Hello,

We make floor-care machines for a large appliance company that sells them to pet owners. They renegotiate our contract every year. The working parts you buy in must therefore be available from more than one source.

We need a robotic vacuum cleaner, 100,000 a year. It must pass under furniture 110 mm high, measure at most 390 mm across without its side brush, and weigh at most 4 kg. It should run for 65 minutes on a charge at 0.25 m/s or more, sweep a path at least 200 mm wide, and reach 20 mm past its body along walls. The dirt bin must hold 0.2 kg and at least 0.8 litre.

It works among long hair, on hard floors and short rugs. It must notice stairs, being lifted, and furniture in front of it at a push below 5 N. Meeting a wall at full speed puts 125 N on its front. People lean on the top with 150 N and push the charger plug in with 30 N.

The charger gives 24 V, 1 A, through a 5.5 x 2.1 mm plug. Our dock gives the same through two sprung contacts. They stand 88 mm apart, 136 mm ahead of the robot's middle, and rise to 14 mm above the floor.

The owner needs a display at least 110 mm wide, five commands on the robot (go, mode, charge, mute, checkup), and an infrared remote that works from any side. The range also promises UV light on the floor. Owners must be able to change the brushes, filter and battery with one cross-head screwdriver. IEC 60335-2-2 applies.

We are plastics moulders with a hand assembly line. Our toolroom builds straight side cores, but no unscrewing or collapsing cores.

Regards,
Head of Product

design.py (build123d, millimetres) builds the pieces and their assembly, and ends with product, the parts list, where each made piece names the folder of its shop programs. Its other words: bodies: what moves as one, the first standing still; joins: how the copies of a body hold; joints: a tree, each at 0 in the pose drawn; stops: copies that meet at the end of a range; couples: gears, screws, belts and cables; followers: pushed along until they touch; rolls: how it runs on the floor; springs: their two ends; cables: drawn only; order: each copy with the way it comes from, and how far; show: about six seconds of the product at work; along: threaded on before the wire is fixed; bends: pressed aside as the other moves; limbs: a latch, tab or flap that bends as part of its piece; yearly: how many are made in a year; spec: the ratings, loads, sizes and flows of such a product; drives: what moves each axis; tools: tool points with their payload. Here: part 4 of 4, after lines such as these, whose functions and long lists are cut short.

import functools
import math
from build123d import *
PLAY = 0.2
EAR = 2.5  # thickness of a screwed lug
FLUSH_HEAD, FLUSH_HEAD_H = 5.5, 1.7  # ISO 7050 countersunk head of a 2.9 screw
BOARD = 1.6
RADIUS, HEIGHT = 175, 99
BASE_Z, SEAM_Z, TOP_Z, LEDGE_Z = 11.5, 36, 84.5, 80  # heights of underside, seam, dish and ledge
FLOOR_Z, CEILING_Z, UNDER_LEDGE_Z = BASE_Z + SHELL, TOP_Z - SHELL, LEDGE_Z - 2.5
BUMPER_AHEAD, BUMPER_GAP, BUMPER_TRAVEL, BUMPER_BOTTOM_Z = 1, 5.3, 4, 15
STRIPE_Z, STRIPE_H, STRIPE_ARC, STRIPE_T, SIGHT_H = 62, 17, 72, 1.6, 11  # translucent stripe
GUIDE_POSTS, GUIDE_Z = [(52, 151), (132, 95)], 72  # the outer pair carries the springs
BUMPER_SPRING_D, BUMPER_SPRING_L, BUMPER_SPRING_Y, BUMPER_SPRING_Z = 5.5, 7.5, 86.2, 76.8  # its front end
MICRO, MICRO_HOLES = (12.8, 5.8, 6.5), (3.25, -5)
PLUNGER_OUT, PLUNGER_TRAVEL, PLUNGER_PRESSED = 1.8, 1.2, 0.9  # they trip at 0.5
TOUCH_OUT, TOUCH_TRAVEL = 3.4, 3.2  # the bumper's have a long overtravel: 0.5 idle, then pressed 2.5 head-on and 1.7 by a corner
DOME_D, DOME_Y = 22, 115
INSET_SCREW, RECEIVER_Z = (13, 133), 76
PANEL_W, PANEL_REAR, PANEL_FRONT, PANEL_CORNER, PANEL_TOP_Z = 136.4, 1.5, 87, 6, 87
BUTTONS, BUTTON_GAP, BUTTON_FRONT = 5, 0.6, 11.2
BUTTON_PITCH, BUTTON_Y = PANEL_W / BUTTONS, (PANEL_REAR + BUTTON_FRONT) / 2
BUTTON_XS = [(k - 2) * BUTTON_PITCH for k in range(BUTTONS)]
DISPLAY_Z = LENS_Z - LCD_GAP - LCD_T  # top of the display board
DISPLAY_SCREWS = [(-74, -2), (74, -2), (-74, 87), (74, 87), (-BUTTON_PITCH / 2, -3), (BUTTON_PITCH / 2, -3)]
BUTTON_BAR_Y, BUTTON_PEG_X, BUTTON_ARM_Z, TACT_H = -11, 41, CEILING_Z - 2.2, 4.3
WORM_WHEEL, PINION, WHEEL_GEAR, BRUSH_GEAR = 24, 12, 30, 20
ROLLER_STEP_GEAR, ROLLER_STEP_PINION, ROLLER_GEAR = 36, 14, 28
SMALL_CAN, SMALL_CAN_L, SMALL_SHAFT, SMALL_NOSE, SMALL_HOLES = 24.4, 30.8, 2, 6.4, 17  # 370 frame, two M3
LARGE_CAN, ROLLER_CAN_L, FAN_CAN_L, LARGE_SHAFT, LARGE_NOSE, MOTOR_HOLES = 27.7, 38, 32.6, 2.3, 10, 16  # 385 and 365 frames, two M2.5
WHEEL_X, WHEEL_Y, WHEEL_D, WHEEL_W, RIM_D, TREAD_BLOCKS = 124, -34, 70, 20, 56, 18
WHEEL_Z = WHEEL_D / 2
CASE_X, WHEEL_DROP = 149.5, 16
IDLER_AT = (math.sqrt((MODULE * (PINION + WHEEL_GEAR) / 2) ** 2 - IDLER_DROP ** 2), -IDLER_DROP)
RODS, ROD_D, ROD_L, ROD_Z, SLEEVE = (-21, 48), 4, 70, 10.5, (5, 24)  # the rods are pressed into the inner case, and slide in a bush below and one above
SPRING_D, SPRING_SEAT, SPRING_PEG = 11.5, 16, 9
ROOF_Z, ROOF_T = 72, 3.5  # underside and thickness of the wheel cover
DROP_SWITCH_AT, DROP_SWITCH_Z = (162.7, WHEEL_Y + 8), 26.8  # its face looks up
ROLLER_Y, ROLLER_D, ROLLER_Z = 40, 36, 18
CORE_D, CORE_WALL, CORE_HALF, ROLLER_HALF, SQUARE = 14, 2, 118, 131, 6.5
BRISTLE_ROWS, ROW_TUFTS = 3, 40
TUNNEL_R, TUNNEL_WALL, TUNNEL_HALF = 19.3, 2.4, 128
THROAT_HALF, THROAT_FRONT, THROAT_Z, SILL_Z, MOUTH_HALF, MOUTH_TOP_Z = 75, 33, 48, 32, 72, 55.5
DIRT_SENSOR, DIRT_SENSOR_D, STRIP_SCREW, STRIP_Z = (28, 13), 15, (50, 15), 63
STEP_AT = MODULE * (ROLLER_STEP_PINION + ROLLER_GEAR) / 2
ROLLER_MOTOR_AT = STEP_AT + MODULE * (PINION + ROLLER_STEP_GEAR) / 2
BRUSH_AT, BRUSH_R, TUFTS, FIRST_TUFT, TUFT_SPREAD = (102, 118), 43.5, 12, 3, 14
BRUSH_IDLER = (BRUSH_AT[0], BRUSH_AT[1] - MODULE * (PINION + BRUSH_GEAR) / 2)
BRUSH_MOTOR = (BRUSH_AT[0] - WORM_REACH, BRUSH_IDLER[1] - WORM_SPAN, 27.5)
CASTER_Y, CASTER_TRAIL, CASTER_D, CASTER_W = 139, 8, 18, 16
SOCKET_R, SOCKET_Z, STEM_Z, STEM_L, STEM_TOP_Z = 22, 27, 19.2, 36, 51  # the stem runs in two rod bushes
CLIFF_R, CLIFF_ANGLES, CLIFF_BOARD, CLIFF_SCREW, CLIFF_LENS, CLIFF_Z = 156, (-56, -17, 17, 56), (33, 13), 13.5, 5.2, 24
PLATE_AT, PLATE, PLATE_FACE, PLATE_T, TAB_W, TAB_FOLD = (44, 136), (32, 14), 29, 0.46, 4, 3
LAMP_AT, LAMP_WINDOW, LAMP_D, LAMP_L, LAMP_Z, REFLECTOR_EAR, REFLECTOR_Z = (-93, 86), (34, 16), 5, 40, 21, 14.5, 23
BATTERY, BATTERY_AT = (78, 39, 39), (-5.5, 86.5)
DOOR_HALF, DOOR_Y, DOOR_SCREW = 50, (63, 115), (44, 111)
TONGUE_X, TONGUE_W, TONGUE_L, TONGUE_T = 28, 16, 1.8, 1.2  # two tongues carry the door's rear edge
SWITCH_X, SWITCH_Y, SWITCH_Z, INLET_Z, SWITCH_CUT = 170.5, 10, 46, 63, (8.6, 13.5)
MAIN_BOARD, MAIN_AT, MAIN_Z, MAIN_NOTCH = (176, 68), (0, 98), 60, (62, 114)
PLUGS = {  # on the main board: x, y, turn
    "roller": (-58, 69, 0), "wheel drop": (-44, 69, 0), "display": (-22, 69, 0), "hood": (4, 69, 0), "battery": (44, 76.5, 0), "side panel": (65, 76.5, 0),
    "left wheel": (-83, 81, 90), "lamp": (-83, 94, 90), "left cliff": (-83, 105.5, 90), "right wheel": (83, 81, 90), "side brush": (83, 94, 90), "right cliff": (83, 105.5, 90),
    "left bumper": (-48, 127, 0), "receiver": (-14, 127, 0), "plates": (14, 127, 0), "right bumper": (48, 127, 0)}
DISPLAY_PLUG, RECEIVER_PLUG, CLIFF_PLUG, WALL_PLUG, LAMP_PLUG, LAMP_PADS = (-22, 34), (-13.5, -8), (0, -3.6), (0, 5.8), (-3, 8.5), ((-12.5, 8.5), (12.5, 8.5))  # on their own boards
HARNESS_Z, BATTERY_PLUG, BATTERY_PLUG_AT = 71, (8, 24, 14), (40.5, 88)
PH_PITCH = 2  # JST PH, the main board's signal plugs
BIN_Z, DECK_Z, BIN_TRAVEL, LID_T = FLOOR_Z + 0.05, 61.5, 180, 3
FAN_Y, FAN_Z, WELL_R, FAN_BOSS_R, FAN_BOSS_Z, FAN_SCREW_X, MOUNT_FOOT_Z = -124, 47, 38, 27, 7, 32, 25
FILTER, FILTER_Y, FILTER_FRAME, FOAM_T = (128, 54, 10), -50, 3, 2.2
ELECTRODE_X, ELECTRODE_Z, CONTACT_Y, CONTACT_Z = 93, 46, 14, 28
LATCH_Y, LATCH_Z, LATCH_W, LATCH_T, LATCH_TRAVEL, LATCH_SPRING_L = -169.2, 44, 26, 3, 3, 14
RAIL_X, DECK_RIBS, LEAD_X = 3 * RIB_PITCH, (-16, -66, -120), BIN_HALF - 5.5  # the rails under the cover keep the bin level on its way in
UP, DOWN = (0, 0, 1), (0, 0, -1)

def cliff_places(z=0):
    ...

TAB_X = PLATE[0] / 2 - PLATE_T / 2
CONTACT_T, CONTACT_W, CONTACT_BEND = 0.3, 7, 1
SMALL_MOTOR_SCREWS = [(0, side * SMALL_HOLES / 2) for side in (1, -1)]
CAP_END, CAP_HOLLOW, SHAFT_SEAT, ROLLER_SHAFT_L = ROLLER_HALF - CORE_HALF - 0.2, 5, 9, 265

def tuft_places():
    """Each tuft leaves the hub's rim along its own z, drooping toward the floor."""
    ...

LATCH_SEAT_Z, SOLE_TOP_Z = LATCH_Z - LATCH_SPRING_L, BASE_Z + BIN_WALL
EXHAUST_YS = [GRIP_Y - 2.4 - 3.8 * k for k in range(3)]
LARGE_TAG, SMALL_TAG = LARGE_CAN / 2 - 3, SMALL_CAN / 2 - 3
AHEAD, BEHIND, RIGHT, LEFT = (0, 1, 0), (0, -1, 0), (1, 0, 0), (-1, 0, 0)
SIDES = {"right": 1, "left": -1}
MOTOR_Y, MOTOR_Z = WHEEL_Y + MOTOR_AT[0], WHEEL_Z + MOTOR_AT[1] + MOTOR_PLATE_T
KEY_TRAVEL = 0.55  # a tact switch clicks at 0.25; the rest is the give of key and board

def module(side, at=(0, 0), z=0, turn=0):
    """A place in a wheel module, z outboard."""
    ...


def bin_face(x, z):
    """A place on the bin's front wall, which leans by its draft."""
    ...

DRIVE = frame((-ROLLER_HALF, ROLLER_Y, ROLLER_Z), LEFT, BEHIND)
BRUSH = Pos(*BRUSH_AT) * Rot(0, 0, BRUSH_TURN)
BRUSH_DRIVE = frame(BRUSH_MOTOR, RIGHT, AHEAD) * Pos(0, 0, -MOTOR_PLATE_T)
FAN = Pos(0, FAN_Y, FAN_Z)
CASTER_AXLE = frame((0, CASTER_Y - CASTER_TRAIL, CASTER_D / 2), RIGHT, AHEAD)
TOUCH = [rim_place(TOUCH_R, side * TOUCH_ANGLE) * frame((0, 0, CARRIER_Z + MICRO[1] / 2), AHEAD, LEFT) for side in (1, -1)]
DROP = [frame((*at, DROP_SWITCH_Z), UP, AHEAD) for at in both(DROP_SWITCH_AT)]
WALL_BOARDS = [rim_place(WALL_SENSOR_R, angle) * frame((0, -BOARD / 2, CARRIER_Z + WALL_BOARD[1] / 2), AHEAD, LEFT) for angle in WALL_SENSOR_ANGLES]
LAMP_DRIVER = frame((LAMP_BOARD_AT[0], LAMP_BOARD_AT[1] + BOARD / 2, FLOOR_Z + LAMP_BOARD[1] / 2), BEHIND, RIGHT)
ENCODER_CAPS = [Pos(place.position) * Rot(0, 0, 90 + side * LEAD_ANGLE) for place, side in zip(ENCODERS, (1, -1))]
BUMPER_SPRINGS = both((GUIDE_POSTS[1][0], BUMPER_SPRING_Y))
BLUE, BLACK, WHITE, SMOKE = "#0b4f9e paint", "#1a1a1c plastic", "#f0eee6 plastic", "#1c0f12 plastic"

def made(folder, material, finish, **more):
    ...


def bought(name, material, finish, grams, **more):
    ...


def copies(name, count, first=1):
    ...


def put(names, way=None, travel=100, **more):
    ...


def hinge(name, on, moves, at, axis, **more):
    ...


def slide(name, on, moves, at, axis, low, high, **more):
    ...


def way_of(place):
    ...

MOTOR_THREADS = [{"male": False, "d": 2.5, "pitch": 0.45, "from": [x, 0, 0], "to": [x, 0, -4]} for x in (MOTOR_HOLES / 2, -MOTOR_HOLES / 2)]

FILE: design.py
SMALL_THREADS = [{"male": False, "d": 3, "pitch": 0.5, "from": [*at, 0], "to": [*at, -4]} for at in SMALL_MOTOR_SCREWS]
WASHER_SCREW = bought("washer head tapping screw 2.9x9.5, washer 12", "steel", "zinc steel", 1.3, threads=[{"male": True, "d": 2.9, "pitch": -1.3, "from": [0, 0, 0], "to": [0, 0, -9.5]}])
FLUSH_SCREW = bought("countersunk tapping screw ISO 7050 2.9x9.5", "steel", "zinc steel", 0.45, threads=[{"male": True, "d": 2.9, "pitch": -1.3, "from": [0, 0, -FLUSH_HEAD_H], "to": [0, 0, -9.5]}])
WHEEL_MOTOR, BRUSH_MOTOR_NAME = "DC motor RF-370 12 V 4800 rpm 2 W, knurled double shaft", "DC motor RF-370 12 V 4800 rpm 2 W, knurled shaft"
ROLLER_MOTOR, FAN_MOTOR = "DC motor RS-385 14.4 V 6000 rpm 8 W, knurled shaft", "DC motor RS-365 14.4 V 12000 rpm 18 W, knurled shaft"
MICROSWITCH, TACT = "microswitch 12.8 x 5.8 x 6.5, stroke 1.2, 30 V 0.1 A", "tact switch 6 x 6 x 4.3, 12 V 50 mA"
TOUCH_SWITCH = "microswitch 12.8 x 5.8 x 6.5 with overtravel plunger, trips at 0.5, stroke 3.2, 30 V 0.1 A"

pieces = {
    "Chassis": made("chassis", "PC-ABS V0", BLACK), "Cover": made("cover", "PC-ABS", BLUE), "Bumper": made("bumper", "PC-ABS", BLACK),
    "Bumper stripe": made("bumper_stripe", "PC", SMOKE), "Bumper rubber": made("bumper_rubber", "rubber EPDM", "black rubber"), "Sensor carrier": made("sensor_carrier", "ABS", BLACK),
    "Receiver inset": made("receiver_inset", "PC-ABS", BLUE), "Receiver dome": made("receiver_dome", "PC", SMOKE), "Receiver cone": made("receiver_cone", "ABS", "chrome"),
    "Display surround": made("display_surround", "ABS", BLACK), "Display lens": made("display_lens", "acrylic", "#0d0b0e plastic"), "Button strip": made("button_strip", "ABS", "#222224 plastic"),
    "Right inner gear case": made("right_inner_case", "acetal (POM)", BLACK), "Right outer gear case": made("right_outer_case", "acetal (POM)", BLACK),
    "Left inner gear case": made("left_inner_case", "acetal (POM)", BLACK), "Left outer gear case": made("left_outer_case", "acetal (POM)", BLACK),
    "Motor plate": made("motor_plate", "galvanised steel DX51D", "zinc steel"),
    "Worm": made("worm", "brass C360", "brass"), "Worm wheel": made("worm_wheel", "acetal (POM)", WHITE), "Wheel gear": made("wheel_gear", "PA6", WHITE),

    "Wheel bush": made("wheel_bush", "sintered bronze", "bronze"), "Wheel hub": made("wheel_hub", "ABS", BLACK), "Tyre": made("tyre", "rubber NR", "black rubber"),
    "Encoder cap": made("encoder_cap", "PC", "clear"), "Wheel cover": made("wheel_cover", "PC-ABS", BLACK), "Rod bush": made("rod_bush", "acetal (POM)", BLACK),
    "Roller gear case": made("roller_gear_case", "acetal (POM)", BLACK), "Roller gear lid": made("roller_gear_lid", "acetal (POM)", BLACK),
    "Motor pinion": made("motor_pinion", "PA6", WHITE), "Step gear": made("step_gear", "acetal (POM)", WHITE), "Roller gear": made("roller_gear", "PA6", WHITE),
    "Roller core": made("roller_core", "ABS", BLACK), "Roller drive cap": made("roller_drive_cap", "ABS", BLACK), "Roller idle cap": made("roller_idle_cap", "ABS", BLACK),
    "Felt washer": made("felt_washer", "felt", "grey felt"), "End block": made("end_block", "ABS", BLACK), "End bush": made("end_bush", "sintered bronze", "bronze"),
    "Roller hood": made("roller_hood", "ABS", BLACK), "Dirt sensor strip": made("dirt_sensor_strip", "ABS", BLACK), "Pickup lip": made("pickup_lip", "ABS", BLACK), "Pickup blade": made("pickup_blade", "rubber NBR", "black rubber"),
    "Side brush gear lid": made("brush_lid", "acetal (POM)", BLACK), "Side brush gear": made("brush_gear", "PA6", WHITE), "Side brush hub": made("brush_hub", "PA6", BLACK),
    "Side brush bush": made("brush_bush", "sintered bronze", "bronze"), "Caster fork": made("caster_fork", "PA6", BLACK), "Caster roller": made("caster_roller", "acetal (POM)", "#55565a plastic"),
    "Cliff window": made("cliff_window", "PC", SMOKE), "Lamp window": made("lamp_window", "acrylic", "clear"), "Reflector": made("reflector", "ABS", "chrome"),
    "Charging plate": made("charging_plate", "brass C260", "nickel", set=True), "Bin contact": made("bin_contact", "phosphor bronze", "nickel", flexible=True),
    "Battery door": made("battery_door", "PC-ABS V0", BLACK),
    "Bin": made("bin", "PC-ABS", BLACK), "Filter deck": made("filter_deck", "PC-ABS", "#3a3b3e plastic"), "Bin lid": made("bin_lid", "PC-ABS", BLACK), "Bin latch": made("bin_latch", "acetal (POM)", "#3a3b3e plastic"),
    "Fan mount": made("fan_mount", "ABS", BLACK), "Impeller": made("impeller", "PA6-GF30", WHITE), "Bin electrode": made("bin_electrode", "brass C260", "nickel"),
    "Foam prefilter": made("foam_prefilter", "foam", "grey foam"),  # open cells
    "Mouth seal": made("mouth_seal", "rubber EPDM", "black rubber"),  # 40 Shore A
    "Filter seal": made("filter_seal", "foam", "black foam"), "Lid seal": made("lid_seal", "foam", "black foam"),  # soft, with closed cells, self-adhesive
    "Wheel spring": made("wheel_spring", "spring steel", "steel"), "Bumper spring": made("bumper_spring", "stainless steel 304", "stainless steel"), "Latch spring": made("latch_spring", "stainless steel 304", "stainless steel"),
    **{name: made(name.lower().replace(" ", "_"), "FR4", "green plastic") for name in ("Main board", "Display board", "Receiver board", "Cliff sensor board", "Wall sensor board", "Lamp driver board", "Encoder board")},
    "Wheel motor": bought(WHEEL_MOTOR, "steel", "zinc steel", 54, threads=SMALL_THREADS), "Wheel motor rotor": bought(WHEEL_MOTOR, "steel", "steel", 1.4),
    "Side brush motor": bought(BRUSH_MOTOR_NAME, "steel", "zinc steel", 54, threads=SMALL_THREADS), "Side brush motor rotor": bought(BRUSH_MOTOR_NAME, "steel", "steel", 1.3),
    "Roller motor": bought(ROLLER_MOTOR, "steel", "zinc steel", 84, threads=MOTOR_THREADS), "Roller motor rotor": bought(ROLLER_MOTOR, "steel", "steel", 2),
    "Fan motor": bought(FAN_MOTOR, "steel", "zinc steel", 68, threads=MOTOR_THREADS), "Fan motor rotor": bought(FAN_MOTOR, "steel", "steel", 1.5),
    "Encoder magnet": bought("plastic-bonded ferrite encoder disc 12 x 2 for a 2 mm shaft, 8 poles", "ferrite", "#4a4a4c plastic", 1),
    "Touch switch": bought(TOUCH_SWITCH, "PBT", BLACK, 0.6), "Touch switch plunger": bought(TOUCH_SWITCH, "acetal", "red plastic", 0.1),
    "Drop switch": bought(MICROSWITCH, "PBT", BLACK, 0.6), "Drop switch plunger": bought(MICROSWITCH, "acetal", "red plastic", 0.1),
    "Tact switch": bought(TACT, "PBT", BLACK, 0.25), "Tact switch stem": bought(TACT, "PBT", BLACK, 0.05),
    "LCD": bought("segment LCD module with backlight and 18 pins, 5 V 0.3 W, view 127 x 69", "glass", "#0d0b0e plastic", 85),
    "Battery": bought("lithium-ion battery pack 4S 14.4 V 3500 mAh with protection board and thermistor", "ABS", BLACK, 253),
    "Battery plug": bought("wire-to-wire plug and socket, 3 poles, 10 A", "PA6", WHITE, 3),
    "Power switch": bought("snap-in rocker switch KCD11, 125 V 6 A", "PA6", BLACK, 3),
    "Charging inlet": bought("DC panel socket 5.5 x 2.1, 24 V 3 A", "PBT", BLACK, 3, threads=[{"male": True, "d": 8, "pitch": 0.75, "from": [0, 0, 0], "to": [0, 0, -8]}]),
    "Inlet nut": bought("panel nut M8 x 0.75", "brass", "nickel", 0.6, threads=[{"male": False, "d": 8, "pitch": 0.75, "from": [0, 0, 0], "to": [0, 0, 2]}]),
    "UV lamp": bought("cold cathode UV-A tube 4 x 40 with rubber ends moulded onto 3 kV leads, 0.8 W", "glass", "#c9c2ee plastic", 2),
    "Dirt sensor": bought("piezo disc 15 x 0.5 with leads", "brass", "brass", 0.5),
    "HEPA filter": bought("pleated HEPA filter cartridge 128 x 54 x 10", "paper", WHITE, 18),
    "Bristle row": bought("nylon strip brush, 12 high, wound as a V", "PA6", "#2c55b8 plastic", 6), "Bristle tuft": bought("nylon bristle tuft 2.5 x 33", "PA6", "#141414 plastic", 0.2),
    "Gear pin": {"bought": "ISO2338 3x20"}, "Worm wheel pin": {"bought": "ISO2338 3x24"}, "Guide rod": bought("ground pin 4 x 70 with a middle knurl", "stainless steel", "stainless steel", 6.9), "Roller shaft": bought("ground stainless shaft 5 h6 x 265", "stainless steel", "stainless steel", 41),
    "Roller gear pin": bought("knurled pin 2 x 14", "stainless steel", "stainless steel", 0.35), "Caster axle": bought("knurled pin 3 x 24", "stainless steel", "stainless steel", 1.3),
    "Caster stem": bought("knurled pin 4 x 36", "stainless steel", "stainless steel", 3.5), "Caster retainer": bought("push-on retaining washer for a 4 mm shaft", "spring steel", "blackened steel", 0.15),
    "Motor screw": {"bought": "ISO7045 M2.5x5"}, "Motor plate screw": {"bought": "ISO7045 M3x4"}, "End block screw": {"bought": "ISO7045 M3x8"},  # these three have a nylon locking patch
    "End block insert": {"bought": "INSERT M3x6"},
    "Shell screw": {"bought": "TAPPING 2.9x13"}, "Touch switch screw": {"bought": "TAPPING 2x10"}, "Bumper screw": WASHER_SCREW, "Lamp board screw": WASHER_SCREW, "Lip screw": FLUSH_SCREW, "Side brush screw": FLUSH_SCREW,
    **{f"{use} screw": {"bought": "TAPPING 2.9x9.5"} for use in ("Carrier", "Hub", "Wheel cover", "Roller drive", "Hood", "Main board", "Contact", "Fan mount", "Door")},
    **{f"{use} screw": {"bought": "TAPPING 2.2x9.5"} for use in ("Gear case", "Gear lid", "Brush lid")},
    **{f"{use} screw": {"bought": "TAPPING 2.2x6.5"} for use in ("Receiver", "Display", "Cliff", "Reflector", "Strip")},
}

BRISTLES, BRUSH_TUFTS = copies("Bristle row", BRISTLE_ROWS), copies("Bristle tuft", TUFTS)
LOWER_BUSHES, UPPER_BUSHES, CASTER_BUSHES = copies("Rod bush", 4), copies("Rod bush", 4, 5), copies("Rod bush", 2, 9)
bodies = {
    "frame": ["Chassis-1"],
    "bumper": ["Bumper-1", "Bumper stripe-1", "Bumper rubber-1", *copies("Bumper screw", 4)],
    "roller": ["Roller gear-1", "Roller core-1", *BRISTLES, "Roller drive cap-1", "Roller idle cap-1", "Roller shaft-1", *copies("Felt washer", 2)],
    "step gear": ["Step gear-1"], "roller rotor": ["Roller motor rotor-1", "Motor pinion-1"],
    "side brush": ["Side brush gear-1", "Side brush hub-1", *BRUSH_TUFTS, "Side brush screw-1"],
    "brush worm wheel": ["Worm wheel-3"], "brush rotor": ["Side brush motor rotor-1", "Worm-3"],
    "caster": ["Caster fork-1", "Caster axle-1", "Caster stem-1", "Caster retainer-1"], "caster roller": ["Caster roller-1"],
    "bin": ["Bin-1", *copies("Bin electrode", 2), "Mouth seal-1", "Filter deck-1", "Filter seal-1", "Lid seal-1", "Foam prefilter-1", "HEPA filter-1", "Bin lid-1", "Latch spring-1", "Fan mount-1", *copies("Fan mount screw", 2), "Fan motor-1", *copies("Motor screw", 2, 3)],
    "latch": ["Bin latch-1"], "fan": ["Fan motor rotor-1", "Impeller-1"],
}
# Plain pins and bushes are pressed in only to locate them: each is also shut in at both ends, or loaded onto its flange. What carries torque or lies open is knurled.
joins = [
    ["Bumper stripe-1", "Bumper-1", "glue"], ["Bumper rubber-1", "Bumper-1", "glue"], ["Pickup blade-1", "Pickup lip-1", "glue"], ["Mouth seal-1", "Bin-1", "glue"],
    ["Filter seal-1", "Filter deck-1", "glue"], ["Lid seal-1", "Filter deck-1", "glue"],
    ["Display lens-1", "Cover-1", "glue"], ["Display surround-1", "Cover-1", "glue"], ["Receiver cone-1", "Receiver dome-1", "glue"],
    ["End block insert-1", "Chassis-1", "press"],  # set in hot
    ["LCD-1", "Display board-1", "solder"], *[[switch, "Display board-1", "solder"] for switch in copies("Tact switch", BUTTONS)],
    *[[row, "Roller core-1", "glue"] for row in BRISTLES], ["Roller drive cap-1", "Roller core-1", "glue"], ["Roller idle cap-1", "Roller core-1", "glue"],
    ["Roller shaft-1", "Roller idle cap-1", "press"], ["Roller shaft-1", "Roller drive cap-1", "press"], ["End bush-1", "End block-1", "press"], ["Motor pinion-1", "Roller motor rotor-1", "press"],
    ["Gear pin-2", "Roller gear case-1", "press"], ["Roller gear pin-1", "Roller gear lid-1", "press"],
    ["Worm-3", "Side brush motor rotor-1", "press"], ["Gear pin-1", "Chassis-1", "press"], ["Side brush bush-1", "Chassis-1", "press"],
    *[[tuft, "Side brush hub-1", "glue"] for tuft in BRUSH_TUFTS], ["Caster axle-1", "Caster fork-1", "press"], ["Caster stem-1", "Caster fork-1", "press"], ["Caster retainer-1", "Caster stem-1", "press"],
    *[[bush, "Chassis-1", "press"] for bush in LOWER_BUSHES + CASTER_BUSHES], *[[bush, "Wheel cover-1", "press"] for bush in UPPER_BUSHES],
    ["Power switch-1", "Chassis-1", "snap"], ["Lamp driver board-1", "Chassis-1", "press"],  # boards only wedge in their slots, and a screw or rib keeps them there
    *[[board, "Sensor carrier-1", "press"] for board in copies("Wall sensor board", 5)], *[[disc, "Roller hood-1", "glue"] for disc in copies("Dirt sensor", 2)],
    *[[plate, "Chassis-1", "stake"] for plate in copies("Charging plate", 2)],  # their tabs are folded over, not upset
    *[[stud, "Bin-1", "press"] for stud in copies("Bin electrode", 2)], ["Bin lid-1", "Bin-1", "snap"], ["Impeller-1", "Fan motor rotor-1", "press"],
]
ROLLER_AXIS = (0, ROLLER_Y, ROLLER_Z)
joints = [
    hinge("roller", "frame", "roller", ROLLER_AXIS, LEFT),
    hinge("step gear", "frame", "step gear", (DRIVE * Pos(0, STEP_AT, 10)).position, LEFT),
    hinge("roller rotor", "frame", "roller rotor", (DRIVE * Pos(0, ROLLER_MOTOR_AT)).position, LEFT),
    hinge("side brush", "frame", "side brush", (*BRUSH_AT, FLOOR_Z), UP),
    hinge("brush worm wheel", "frame", "brush worm wheel", (*BRUSH_IDLER, BRUSH_MOTOR[2]), UP),
    hinge("brush rotor", "frame", "brush rotor", BRUSH_MOTOR, RIGHT),
    hinge("caster swivel", "frame", "caster", (0, CASTER_Y, SOCKET_Z), UP),
    hinge("caster roller", "caster", "caster roller", CASTER_AXLE.position, LEFT),
    slide("bumper", "frame", "bumper", (0, GUIDE_POSTS[0][1], LEDGE_Z), BEHIND, 0, BUMPER_TRAVEL),  # struck at a corner, it also yaws by 0.9 degrees
    slide("bin", "frame", "bin", (0, FAN_Y / 2, FLOOR_Z), BEHIND, 0, BIN_TRAVEL, comes_out=True, after={"bin latch": LATCH_TRAVEL}),
    slide("bin latch", "bin", "latch", (0, LATCH_Y, LATCH_Z), DOWN, 0, LATCH_TRAVEL),
    hinge("fan", "bin", "fan", FAN.position, UP),
]
stops = [{"joint": "bumper", "at": end, "between": ["Bumper-1", "Cover-1"]} for end in (0, BUMPER_TRAVEL)]
stops += [{"joint": "bin latch", "at": 0, "between": ["Bin latch-1", "Fan mount-1"]}, {"joint": "bin latch", "at": LATCH_TRAVEL, "between": ["Bin latch-1", "Bin-1"]}, {"joint": "bin", "at": 0, "between": ["Bin-1", "Chassis-1"]}]
couples = [
    {"follows": "step gear", "drive": "roller", "ratio": -ROLLER_GEAR / ROLLER_STEP_PINION, "between": ["Step gear-1", "Roller gear-1"]},
    {"follows": "roller rotor", "drive": "step gear", "ratio": -ROLLER_STEP_GEAR / PINION, "between": ["Motor pinion-1", "Step gear-1"]},
    {"follows": "brush worm wheel", "drive": "side brush", "ratio": -BRUSH_GEAR / PINION, "between": ["Worm wheel-3", "Side brush gear-1"]},
    {"follows": "brush rotor", "drive": "brush worm wheel", "ratio": -WORM_WHEEL, "between": ["Worm-3", "Worm wheel-3"]},
]
# Torques at the joints, gears greased: the 370 motor gives 4 mN m (stall 17) through gearing of 45%; the 385 gives 12 (stall 50) through 85%
drives = [
    {"joint": "roller", "by": ["Roller motor-1", "Roller motor rotor-1"], "rated": 0.06, "peak": 0.25, "speed": 6000, "brake": False},
    {"joint": "side brush", "by": ["Side brush motor-1", "Side brush motor rotor-1"], "rated": 0.07, "peak": 0.3, "speed": 720, "brake": False},
    {"joint": "fan", "by": ["Fan motor-1", "Fan motor rotor-1"], "rated": 0.01, "peak": 0.05, "speed": 72000, "brake": False},
]
springs = [{"copy": "Latch spring-1", "from": ["bin", [0, LATCH_Y, LATCH_SEAT_Z]], "to": ["latch", [0, LATCH_Y, LATCH_Z]]}]
followers, limbs, module_steps = [], [], []

for k, (hand, side) in enumerate(SIDES.items(), 1):
    inner, outer, case_screws = f"{hand.title()} inner gear case-1", f"{hand.title()} outer gear case-1", copies("Gear case screw", 3, 3 * k - 2)
    plate_screws, rods = copies("Motor plate screw", 2, 2 * k - 1), [f"Guide rod-{k}", f"Guide rod-{k + 2}"]
    out, inward, x = [side, 0, 0], [-side, 0, 0], side * CASE_X
    motor, rotor, worm, wheel, gear = (f"{name}-{k}" for name in ("Wheel motor", "Wheel motor rotor", "Worm", "Worm wheel", "Wheel gear"))
    bodies |= {f"{hand} module": [inner, outer, *case_screws, *rods, motor, f"Motor plate-{k}", *plate_screws, f"Worm wheel pin-{k}", f"Wheel bush-{k}", f"Encoder board-{k}", f"Encoder cap-{k}"],
               f"{hand} wheel": [gear, f"Wheel hub-{k}", f"Tyre-{k}", f"Hub screw-{k}"], f"{hand} worm wheel": [wheel], f"{hand} rotor": [rotor, worm, f"Encoder magnet-{k}"],
               f"{hand} touch plunger": [f"Touch switch plunger-{k}"], f"{hand} drop plunger": [f"Drop switch plunger-{k}"]}
    joins += [[worm, rotor, "press"], [f"Encoder magnet-{k}", rotor, "press"], [f"Worm wheel pin-{k}", inner, "press"], [f"Wheel bush-{k}", inner, "press"],
              [f"Tyre-{k}", f"Wheel hub-{k}", "press"], [f"Encoder board-{k}", motor, "solder"], [f"Encoder cap-{k}", motor, "glue"], *[[rod, inner, "press"] for rod in rods]]
    joints += [slide(f"{hand} suspension", "frame", f"{hand} module", (x, WHEEL_Y, WHEEL_Z + SPRING_SEAT), DOWN, 0, WHEEL_DROP, lifted=True),
               hinge(f"{hand} wheel", f"{hand} module", f"{hand} wheel", (side * WHEEL_X, WHEEL_Y, WHEEL_Z), LEFT),
               hinge(f"{hand} worm wheel", f"{hand} module", f"{hand} worm wheel", module(side, IDLER_AT).position, LEFT),
               hinge(f"{hand} rotor", f"{hand} module", f"{hand} rotor", (x, MOTOR_Y, MOTOR_Z), DOWN),
               slide(f"{hand} touch switch", "frame", f"{hand} touch plunger", TOUCH[k - 1].position, way_of(TOUCH[k - 1]), -TOUCH_TRAVEL, 0),
               slide(f"{hand} drop switch", "frame", f"{hand} drop plunger", DROP[k - 1].position, UP, -PLUNGER_TRAVEL, 0)]
    stops += [{"joint": f"{hand} suspension", "at": 0, "between": [inner, UPPER_BUSHES[k - 1]]}, {"joint": f"{hand} suspension", "at": WHEEL_DROP, "between": [inner, LOWER_BUSHES[k - 1]]}]
    couples += [{"follows": f"{hand} worm wheel", "drive": f"{hand} wheel", "ratio": -WHEEL_GEAR / PINION, "between": [wheel, gear]},
                {"follows": f"{hand} rotor", "drive": f"{hand} worm wheel", "ratio": -WORM_WHEEL, "between": [worm, wheel]}]
    followers += [{"joint": f"{hand} touch switch", "between": [f"Touch switch plunger-{k}", "Bumper-1"], "toward": 1}, {"joint": f"{hand} drop switch", "between": [f"Drop switch plunger-{k}", outer], "toward": 1}]
    drives += [{"joint": f"{hand} wheel", "by": [motor, rotor], "rated": 0.11, "peak": 0.45, "speed": 480, "brake": False}]
    finger = [*BUMPER_SPRINGS[k - 1], BUMPER_SPRING_Z]
    springs += [{"copy": f"Wheel spring-{k}", "from": [f"{hand} module", [x, WHEEL_Y, WHEEL_Z + SPRING_SEAT]], "to": ["frame", [x, WHEEL_Y, ROOF_Z]]},
                {"copy": f"Bumper spring-{k}", "from": ["bumper", finger], "to": ["frame", [finger[0], BUMPER_SPRING_Y - BUMPER_SPRING_L, BUMPER_SPRING_Z]]}]
    module_steps += [
        {"group": f"{hand} motor", "steps": [put([motor, rotor]), put(f"Motor plate-{k}", DOWN, 25), put(plate_screws, DOWN, 25), put(worm, DOWN, 20), put(f"Encoder board-{k}", UP, 15), put(f"Encoder magnet-{k}", UP, 10), put(f"Encoder cap-{k}", UP, 20)]},
        {"group": f"{hand} wheel", "steps": [put(f"Wheel hub-{k}"), put(f"Tyre-{k}", out, 30)]},
        {"group": f"{hand} module", "steps": [put(inner), put(rods, UP, ROD_L), put(f"Wheel bush-{k}", out, 30), put(f"Worm wheel pin-{k}", out, 30), put(gear, out, 40), put(wheel, out, 30), put(f"@{hand} motor", out, 40), put(outer, out, 30),
                                              put(case_screws, out, 30), put(f"@{hand} wheel", inward, 30), put(f"Hub screw-{k}", inward, 30)]},
        put(f"@{hand} module", UP)]

BUTTON_SWING = math.degrees(KEY_TRAVEL / (BUTTON_Y - BUTTON_BAR_Y - 1.5))
for k, (name, x) in enumerate(zip(("go", "mode", "charge", "mute", "checkup"), BUTTON_XS), 1):
    bodies[f"{name} stem"] = [f"Tact switch stem-{k}"]
    joints.append(slide(f"{name} switch", "frame", f"{name} stem", (x, BUTTON_Y, DISPLAY_Z), UP, -KEY_TRAVEL - 0.1, 0))
    limbs.append({"name": f"{name} button", "of": "Button strip-1", "box": [[x - BUTTON_PITCH / 2, BUTTON_BAR_Y + 2.6, DISPLAY_Z], [x + BUTTON_PITCH / 2, BUTTON_FRONT + 0.2, PANEL_TOP_Z + 1]],
                  "at": [x, BUTTON_BAR_Y + 1.5, CEILING_Z - 1.7], "axis": list(LEFT), "range": [0, BUTTON_SWING]})
    followers.append({"joint": f"{name} switch", "between": [f"Tact switch stem-{k}", f"{name} button"], "toward": 1})

order = [
    put("Chassis-1"), put("End block insert-1", DOWN, 20),
    put(copies("Cliff window", 8), UP), put(copies("Cliff sensor board", 4), UP), put(copies("Cliff screw", 8), UP), put(copies("Charging plate", 2), DOWN, 20),
    put("Lamp window-1", UP), put("UV lamp-1", UP), put("Reflector-1", UP), put(copies("Reflector screw", 2), UP), put("Lamp driver board-1", UP), put("Lamp board screw-1", UP),
    {"group": "caster", "steps": [put("Caster fork-1"), put("Caster roller-1", DOWN, 30), put("Caster axle-1", RIGHT, 40), put("Caster stem-1", UP, 20)]},
    put(CASTER_BUSHES[0], DOWN, 40), put([CASTER_BUSHES[1], *LOWER_BUSHES], UP), put("@caster", DOWN, 60), put("Caster retainer-1", UP),
    {"group": "brush motor", "steps": [put(["Side brush motor-1", "Side brush motor rotor-1"]), put("Motor plate-3", RIGHT, 25), put(copies("Motor plate screw", 2, 5), RIGHT, 25), put("Worm-3", RIGHT, 20)]},
    put(["Gear pin-1", "Side brush bush-1"], UP), put("Side brush gear-1", UP), put("Worm wheel-3", UP), put("@brush motor", UP), put("Side brush gear lid-1", UP), put(copies("Brush lid screw", 3), UP),
    put(copies("Bin contact", 2), UP), put(copies("Contact screw", 2), UP), put("Roller hood-1", UP), put(copies("Hood screw", 5), UP),
    put(copies("Dirt sensor", 2), UP), put("Dirt sensor strip-1", UP), put(copies("Strip screw", 2), UP),
    {"group": "roller gear lid", "steps": [put("Roller gear lid-1"), put("Roller gear pin-1", RIGHT, 20)]},
    {"group": "roller drive", "steps": [put("Roller gear case-1"), put(["Roller motor-1", "Roller motor rotor-1"], RIGHT, 30), put(copies("Motor screw", 2), LEFT, 30), put("Motor pinion-1", LEFT, 20), put("Gear pin-2", LEFT, 30),
                                        put("Roller gear-1", LEFT, 30), put("Step gear-1", LEFT, 30), put("@roller gear lid", LEFT, 30), put(copies("Gear lid screw", 3), LEFT, 30)]},
    put("@roller drive", UP), put(copies("Roller drive screw", 2), UP),
    put("Power switch-1", RIGHT, 30), put("Charging inlet-1", RIGHT, 30), put("Inlet nut-1", LEFT, 12),
    *[put([f"Drop switch-{k}", f"Drop switch plunger-{k}"], UP) for k in (1, 2)], *module_steps, put(copies("Wheel spring", 2), UP),
    {"group": "wheel cover", "steps": [put("Wheel cover-1"), put(UPPER_BUSHES, DOWN, 50)]},
    put("@wheel cover", UP), put(copies("Wheel cover screw", 6), UP), put("Main board-1", UP), put(copies("Main board screw", 3), UP),
    {"group": "fan", "steps": [put("Fan mount-1"), put(["Fan motor-1", "Fan motor rotor-1"], DOWN, 60), put(copies("Motor screw", 2, 3), UP, 30), put("Impeller-1", UP, 20)]},
    {"group": "bin", "steps": [put("Bin-1"), put(copies("Bin electrode", 2), AHEAD, 15), put("Mouth seal-1", AHEAD, 15), put("Latch spring-1", UP, 50), put("Bin latch-1", UP, 40), put("@fan", UP), put(copies("Fan mount screw", 2), DOWN, 30),
                               put("Filter deck-1", UP, 30), put(["Filter seal-1", "Lid seal-1"], UP, 30), put("Foam prefilter-1", UP, 30), put("HEPA filter-1", UP, 30), put("Bin lid-1", UP, 20)]},
    put("@bin", BEHIND, 200),
    {"group": "bumper", "steps": [put("Bumper-1"), put("Bumper stripe-1", AHEAD, 150), put("Bumper rubber-1", AHEAD, 150)]},
    {"group": "display", "steps": [put("Display board-1"), put("LCD-1", UP, 20), *[put([f"Tact switch-{k}", f"Tact switch stem-{k}"], UP, 20) for k in range(1, BUTTONS + 1)]]},
    {"group": "carrier", "steps": [put("Sensor carrier-1"), put(copies("Wall sensor board", 5), UP, 30), *[put([f"Touch switch-{k}", f"Touch switch plunger-{k}"], UP, 30) for k in (1, 2)],
                                   put(copies("Touch switch screw", 4), UP, 30)]},
    {"group": "dome", "steps": [put("Receiver dome-1"), put("Receiver cone-1", DOWN, 30)]},
    {"group": "cover", "steps": [put("Cover-1"), put(copies("Bumper spring", 2), UP, 20), put("@bumper", UP), put(copies("Bumper screw", 4), DOWN, 70),
                                 put("Receiver inset-1", UP, 20), put("@dome", DOWN), put("Receiver board-1", DOWN), put(copies("Receiver screw", 2), DOWN),
                                 put("Display lens-1", UP, 20), put("Display surround-1", UP, 20), put("Button strip-1", DOWN), put("@display", DOWN), put(copies("Display screw", len(DISPLAY_SCREWS)), DOWN),
                                 put("@carrier", DOWN), put(copies("Carrier screw", 4), DOWN)]},
    put("@cover", UP), put(copies("Shell screw", 6), DOWN, 80),
    put(["Battery-1", "Battery plug-1"], DOWN, 60), put("Battery door-1", turn={"at": [0, DOOR_Y[0] - PLAY, BASE_Z + EAR - TONGUE_T], "axis": list(LEFT), "angle": 8}, path=[[0, 2.2, -0.3], [0, 0, -20]]),
    put(copies("Door screw", 2), DOWN, 20),
    {"group": "end block", "steps": [put("End block-1"), put("End bush-1", LEFT, 15)]},
    {"group": "roller", "steps": [put("Roller core-1"), put(BRISTLES, RIGHT, 2 * CORE_HALF), put("Roller drive cap-1", LEFT, 20), put("Roller idle cap-1", RIGHT, 20), put("Roller shaft-1", RIGHT, ROLLER_SHAFT_L + 5),
                                  put("Felt washer-1", RIGHT, 20), put("Felt washer-2", LEFT, 20), put("@end block", RIGHT, 20)]},
    put("@roller", path=[[6.3, 0, 0], [0, 0, -50]]), put("End block screw-1", DOWN, 20),
    {"group": "lip", "steps": [put("Pickup lip-1"), put("Pickup blade-1", UP, 20)]},
    put("@lip", DOWN, 20), put(copies("Lip screw", 4), DOWN, 20),
    {"group": "side brush", "steps": [put("Side brush hub-1"), *[put(tuft, way_of(BRUSH * place), 10) for tuft, place in zip(BRUSH_TUFTS, tuft_places())]]},
    put("@side brush", DOWN, 20), put("Side brush screw-1", DOWN, 20),
]


def lead(d, colour, *corners, body="frame", moving=None):
    """A cable along a polyline with rounded corners; with `moving`, its first bend lies on that body and it hangs free past the second."""
    points = [Vector(corner) for corner in corners]
    runs = [end - start for start, end in zip(points, points[1:])]
    ways = [run.normalized() for run in runs]
    through = [(points[0], ways[0])]
    for k, corner in enumerate(points[1:-1]):
        room = min(runs[k].length * (0.49 if k else 0.95), runs[k + 1].length * (0.49 if k + 2 < len(runs) else 0.95))
        back = min(room, max(2, 3.5 * d * math.tan(math.radians(ways[k].get_angle(ways[k + 1])) / 2)))
        through += [(corner - ways[k] * back, ways[k]), (corner + ways[k + 1] * back, ways[k + 1])]
    through.append((points[-1], ways[-1]))
    if moving:
        del through[3:5]
    return {"d": d, "finish": f"{colour} plastic", "through": [[moving if moving and k < 3 else body, [round(v, 2) for v in point], [round(v, 3) for v in way]] for k, (point, way) in enumerate(through)]}


def loom(colours, across, *corners, to, along=0, way=1):
    """The wires of one plug side by side, along the x of the place `across`. Over the main board's plug `to` each turns off to its own pole; way -1 where the poles count backward."""
    pitch, middle = across.x_axis.direction, (len(colours) - 1) / 2
    return [lead(0.8, colour, *[Vector(corner) + pitch * (k - middle) for corner in corners], *plug(to, along + way * PH_PITCH * (k - middle), middle - k)) for k, colour in enumerate(colours)]


def plug(name, along=0, rise=0):
    """The last two corners of a lead: over a plug of the main board, and down into it."""
    x, y, turn = PLUGS[name]
    x, y = (x, y + along) if turn else (x + along, y)
    return (x, y, HARNESS_Z + rise), (x, y, MAIN_Z + BOARD)


def side_plug(name, pole):
    """The same for a lying VH socket, which faces the rear; `pole` counts from its middle."""
    x, y, _ = PLUGS[name]
    return (x + 3.96 * pole, y - 22, MAIN_Z + BOARD + 3), (x + 3.96 * pole, y - 4, MAIN_Z + BOARD + 3)


def spot(place, x=0, y=0, z=0):
    return tuple((place * Pos(x, y, z)).position)


# Rails: 14.4 V (16.8 full), 2.7 A running (a shunt on the main board reads the whole draw, and above that the fan slows) and 9 A for a moment with all motors stalled, from the battery through 10 A plugs, 18 AWG wire, a 5 A slow fuse and the power switch; 5 V, 0.6 A, from the main board's converter;
# 24 V, 1 A, from inlet or plates to the charger chip, which runs on it alone and so wakes a flat pack; the pack's thermistor stops it when too hot or too cold.
# Wheel motors (1.2 A stalled): an H-bridge each, plugs "left wheel" and "right wheel", with their encoders on 5 V.
# Roller (2.5 A), side brush (1.2 A) and fan (1.3 A, started on a ramp and cut off at 2.4 A; by plug "hood" and the bin's contacts): a low-side switch and a shunt each. No fan current means no bin.
# Two leads don't run pin to pin: poles 1 to 5 of a wheel's plug go to holes 1, 5, 2, 3 and 4 of its encoder board, and pole 2 of plug "lamp" (red, plus) goes to pole 1 of the lamp driver.
# Side brush, fan and lamp driver have resettable fuses. The sensors' emitters are pulsed, and each echo is read lit and dark; a blinded cliff sensor reads as a drop.
# Cliff, wall, dirt, touch and drop sensors, receiver and keys: inputs of the controller, one wire to a pole. The power switch cuts all drives; there is no stop button.
PAIR, SENSOR_WIRES = ("red", "black"), ("red", "white", "black")
bay_x, bay_y = BATTERY_PLUG_AT
panel_gap = lambda z: [(158.5, SWITCH_Y + 1, z), (158, 15, z), (130, 37, z)]  # between a guide rod and a shell post
ribbon = lambda x: [(x, DISPLAY_PLUG[1], DISPLAY_Z - BOARD), (x, DISPLAY_PLUG[1], 67), (x, 50, 67), (x, 50, 44), (x, 59, 44), (x, 59, HARNESS_Z)]  # its loop lets the cover tilt open
slack = lambda down, up, y=138: [(down, y, HARNESS_Z - 2), (down, y, 36), (up, y, 36), (up, y, HARNESS_Z)]  # 70 of spare lead, to plug in with the cover raised
cables = [*[lead(0.8, "white", *ribbon(DISPLAY_PLUG[0] + core - 4.5), *plug("display", PH_PITCH * (core - 4.5))) for core in range(10)],
          *loom(SENSOR_WIRES, Rot(0, 0, 45), (RECEIVER_PLUG[0], DOME_Y + RECEIVER_PLUG[1], RECEIVER_Z - BOARD - 1), (-32, DOME_Y + RECEIVER_PLUG[1], 72.5), *slack(-32, -20), to="receiver"),
          *[lead(1.4, colour, (SWITCH_X - 12, SWITCH_Y + 3, INLET_Z + way), (156, 17, INLET_Z + way), (130, 37, INLET_Z + way), (90, 48 - way, INLET_Z + way), *side_plug("side panel", 1 - way / 2)) for colour, way in zip(PAIR, (1, -1))],
          *[lead(0.8, colour, *[spot(LAMP_DRIVER, LAMP_PLUG[0] - way / 2, LAMP_PLUG[1], out) for out in (BOARD, 16)], (-99 - way / 2, 98 + way, HARNESS_Z), *plug("lamp", way)) for colour, way in zip(PAIR, (1, -1))]]
for d, colour, way in ((2, "red", 1), (1.7, "white", 0), (2, "black", -1)):  # the white one is the thermistor's
    low = BASE_Z + EAR + BATTERY_PLUG[2] / 2 + 4 * way
    cables += [
        lead(d, colour, (BATTERY_AT[0] + BATTERY[0] / 2, 71, low), (bay_x, 71, low), (bay_x, bay_y - BATTERY_PLUG[1] / 2, low)),
        lead(d, colour, (bay_x + 2 * way, bay_y + BATTERY_PLUG[1] / 2, low), (bay_x + 2 * way, 104, low), (bay_x + 2 * way, 104, 47 + 2 * way), (bay_x + 2 * way, 73, 47 + 2 * way), (56, 73, 47 + 2 * way), (56, 52, 47 + 2 * way), *side_plug("battery", -way))]
for k, (colour, way) in enumerate((("red", 1), ("black", -1))):
    cables += [
        lead(2, "red", *panel_gap(SWITCH_Z + 2.5 * way), (78, 50 + way, 50 + way), *side_plug("side panel", -1 - way / 2)),
        lead(1.5, colour, spot(DRIVE, 0, ROLLER_MOTOR_AT + way * LARGE_TAG, -ROLLER_CAN_L - 3), spot(DRIVE, 0, ROLLER_MOTOR_AT + way * LARGE_TAG, -ROLLER_CAN_L - 10), (-74, 52, 58 + 12 * way), (-70, 56, HARNESS_Z), *plug("roller", -1.25 * way)),
        lead(1.3, colour, spot(BRUSH_DRIVE, way * SMALL_TAG, 0, -SMALL_CAN_L - 2), spot(BRUSH_DRIVE, way * SMALL_TAG, 0, -SMALL_CAN_L - 7), (52, 93 + way, 50), (96, 94 + way, 50), (96, 94 + way, HARNESS_Z), *plug("side brush", way)),
        lead(1.2, "white", (LAMP_AT[0] - way * LAMP_L / 2, LAMP_AT[1], LAMP_Z), (LAMP_AT[0] - way * (LAMP_L / 2 + 7), LAMP_AT[1], LAMP_Z), (LAMP_AT[0] - way * (LAMP_L / 2 + 7), LAMP_AT[1], 35.5), spot(LAMP_DRIVER, *LAMP_PADS[k], 12), spot(LAMP_DRIVER, *LAMP_PADS[k], BOARD))]
(drop_x, drop_y), tag_z, roof_z = DROP_SWITCH_AT, DROP_SWITCH_Z - MICRO[2] - 2.5, ROOF_Z + ROOF_T + 1
for k, (hand, side) in enumerate(SIDES.items()):
    on = lambda *points: [(side * x, y, z) for x, y, z in points]
    colour, tab = ("red", "black")[k], (PLATE_AT[0] - TAB_X + 2, PLATE_AT[1])
    bumper_pole = lambda pole: side * ((5 if side > 0 else 8) - 2 * pole)  # from the outer end of the bumper's socket
    cliffs, walls = cliff_places(CLIFF_Z + BOARD)[::side][2:], WALL_BOARDS[::side][3:]
    cables += [
        lead(2.4, "black", spot(ENCODER_CAPS[k], 8.5, 0, BOARD + 1.3), spot(ENCODER_CAPS[k], 17.5, 0, BOARD + 1.3), spot(ENCODER_CAPS[k], 17.5, 0, -26),
             *on((119, 23, 47), (86, 23, 47), (86, 23, HARNESS_Z + 1), (100, 72, HARNESS_Z + 1)), *plug(f"{hand} wheel", rise=1), moving=f"{hand} module"),
        *[lead(1, "yellow", *on((drop_x, drop_y + tag, tag_z), (drop_x + 4.3, drop_y + tag, tag_z), (drop_x + 4.3, drop_y + tag, roof_z), (124 + tag / 5, drop_y + tag, roof_z), (124 + tag / 5, 25, roof_z), (84, 52 + tag / 5, 73.5)),
               *plug("wheel drop", 2 * side + tag / 2.5 - 1, 2.5)) for tag in (0, 4.8)],
        lead(1.4, colour, *on((*tab, FLOOR_Z + PLATE_T), (*tab, HARNESS_Z - 1)), *plug("plates", side, -1)),
        lead(1.4, colour, *on((ELECTRODE_X, CONTACT_Y + 4.2, CONTACT_Z + CONTACT_T), (ELECTRODE_X, CONTACT_Y + 4.2, HARNESS_Z - 1.5)), *plug("hood", 3.75 * side, -1.5)),
        *[lead(0.9, wire, *on((DIRT_SENSOR[0], DIRT_SENSOR[1] + out, MOUTH_TOP_Z + EAR + 1), (DIRT_SENSOR[0], DIRT_SENSOR[1] + out + 3, MOUTH_TOP_Z + EAR + rise), (DIRT_SENSOR[0], 42, MOUTH_TOP_Z + EAR + rise), (14, 54, HARNESS_Z + rise - 2)), *plug("hood", pin_x, rise - 2))
          for wire, out, rise, pin_x in (("white", 0, 3.6, 1.25), ("black", 6.5, 1.4, -1.25))],  # to the ceramic, and to the brass rim
        *loom(SENSOR_WIRES, cliffs[0], spot(cliffs[0], *CLIFF_PLUG), spot(cliffs[0], *CLIFF_PLUG, 10), *on((83, 124, 37), (83, 123, HARNESS_Z)), to=f"{hand} cliff", along=3),
        *loom(SENSOR_WIRES, cliffs[1], spot(cliffs[1], *CLIFF_PLUG), spot(cliffs[1], *CLIFF_PLUG, 16), *on((110, 76, 43), (110, 80, HARNESS_Z)), to=f"{hand} cliff", along=-3),
        *loom(SENSOR_WIRES, walls[0], spot(walls[0], *WALL_PLUG), spot(walls[0], *WALL_PLUG, -8), *on(*slack(58, 46)), to=f"{hand} bumper", along=bumper_pole(0), way=-side),
        *loom(SENSOR_WIRES, walls[1], spot(walls[1], *WALL_PLUG), spot(walls[1], *WALL_PLUG, -14), *on((102, 100, 74), (56, 112, 74), *slack(56, 44, 136)), to=f"{hand} bumper", along=bumper_pole(3), way=-side),
        *[lead(1, "orange", spot(TOUCH[k], tag, 0, -9.5), spot(TOUCH[k], tag, 0, -20), *on((94, 112 + tag / 5, 72.5), (54, 111 + tag / 5, 72.5), *slack(54, 42, 136 + tag / 5)), *plug(f"{hand} bumper", bumper_pole(5.5) + tag / 5)) for tag in (-5, 5)],
        lead(1.2, colour, spot(bin_face(side * ELECTRODE_X, ELECTRODE_Z), z=-5), *on((ELECTRODE_X, -9, ELECTRODE_Z), (LEAD_X, -11, DECK_Z - 2), (LEAD_X, DECK_RIBS[-1] - 8, DECK_Z - 2), (WELL_R + 12, FAN_Y + 6, DECK_Z - 2), (WELL_R - 2, FAN_Y + 6, DECK_Z - 2), (WELL_R - 2, FAN_Y + 6, 30), (20, FAN_Y + 6, 19)),
             *on((13, FAN_Y + side * LARGE_TAG, FAN_Z - FAN_CAN_L - 2), (1, FAN_Y + side * LARGE_TAG, FAN_Z - FAN_CAN_L - 2)), body="bin")]
cables += loom(SENSOR_WIRES, WALL_BOARDS[2], spot(WALL_BOARDS[2], *WALL_PLUG), spot(WALL_BOARDS[2], *WALL_PLUG, -12), *slack(-24, -38, 140), to="left bumper", along=8)

product = {
    "name": "PetHair Plus robot vacuum cleaner",
    "yearly": 100000,
    "pieces": pieces, "bodies": bodies, "joins": joins, "joints": joints, "stops": stops, "couples": couples, "followers": followers, "limbs": limbs, "springs": springs,
    "bends": [*[[f"Bin contact-{k}", f"Bin electrode-{k}"] for k in (1, 2)], ["Mouth seal-1", "Chassis-1"], ["Mouth seal-1", "Roller hood-1"]],
    "drives": drives, "cables": cables, "order": order,
    # The payload is the dirt in the bin
    "tools": [{"on": "Bin-1", "at": [0, FILTER_Y, SILL_Z], "payload_kg": 0.2}],
    "rolls": {"along": list(AHEAD), "wheels": [["right wheel", "Tyre-1"], ["left wheel", "Tyre-2"], ["caster roller", "Caster roller-1"]]},
    "show": [{"move": {"go button": BUTTON_SWING}, "seconds": 0.3}, {"move": {"go button": 0}, "seconds": 0.2},
             {"move": {"roll": 300, "roller": 2160, "side brush": 1080, "fan": 3600}, "seconds": 2.2, "steady": True},
             {"move": {"bumper": BUMPER_TRAVEL, "side brush": 1200, "roller": 2400}, "seconds": 0.3},
             {"move": {"roll": 150, "bumper": 0, "caster swivel": 180, "side brush": 1800, "roller": 3600, "fan": 6000}, "seconds": 1.3},
             {"move": {"bin latch": LATCH_TRAVEL}, "seconds": 0.3}, {"move": {"bin": 120}, "seconds": 1}, {"move": {"bin": 0}, "seconds": 0.8}, {"move": {"bin latch": 0}, "seconds": 0.2}],
    "spec": {"size": [350, 350, HEIGHT], "grams": 3650, "volts": 14.4, "watts": 34, "run_hours": 1.26,
             "loads": [{"on": "Bumper-1", "newtons": 125, "way": list(BEHIND), "at": [0, RADIUS, STRIPE_Z + STRIPE_H]},  # a wall met at full speed
                       {"on": "Cover-1", "newtons": 150, "way": list(DOWN), "at": [0, WHEEL_Y, TOP_Z]},  # a hand that leans on it
                       {"on": "Charging inlet-1", "newtons": 30, "way": list(LEFT)}],
             "flows": [{"of": "air", "bar": 0.01, "in": [0, ROLLER_Y - TUNNEL_R + 3, SILL_Z + 3], "out": [0, EXHAUST_YS[0], LATCH_SEAT_Z - 2]}]},
}
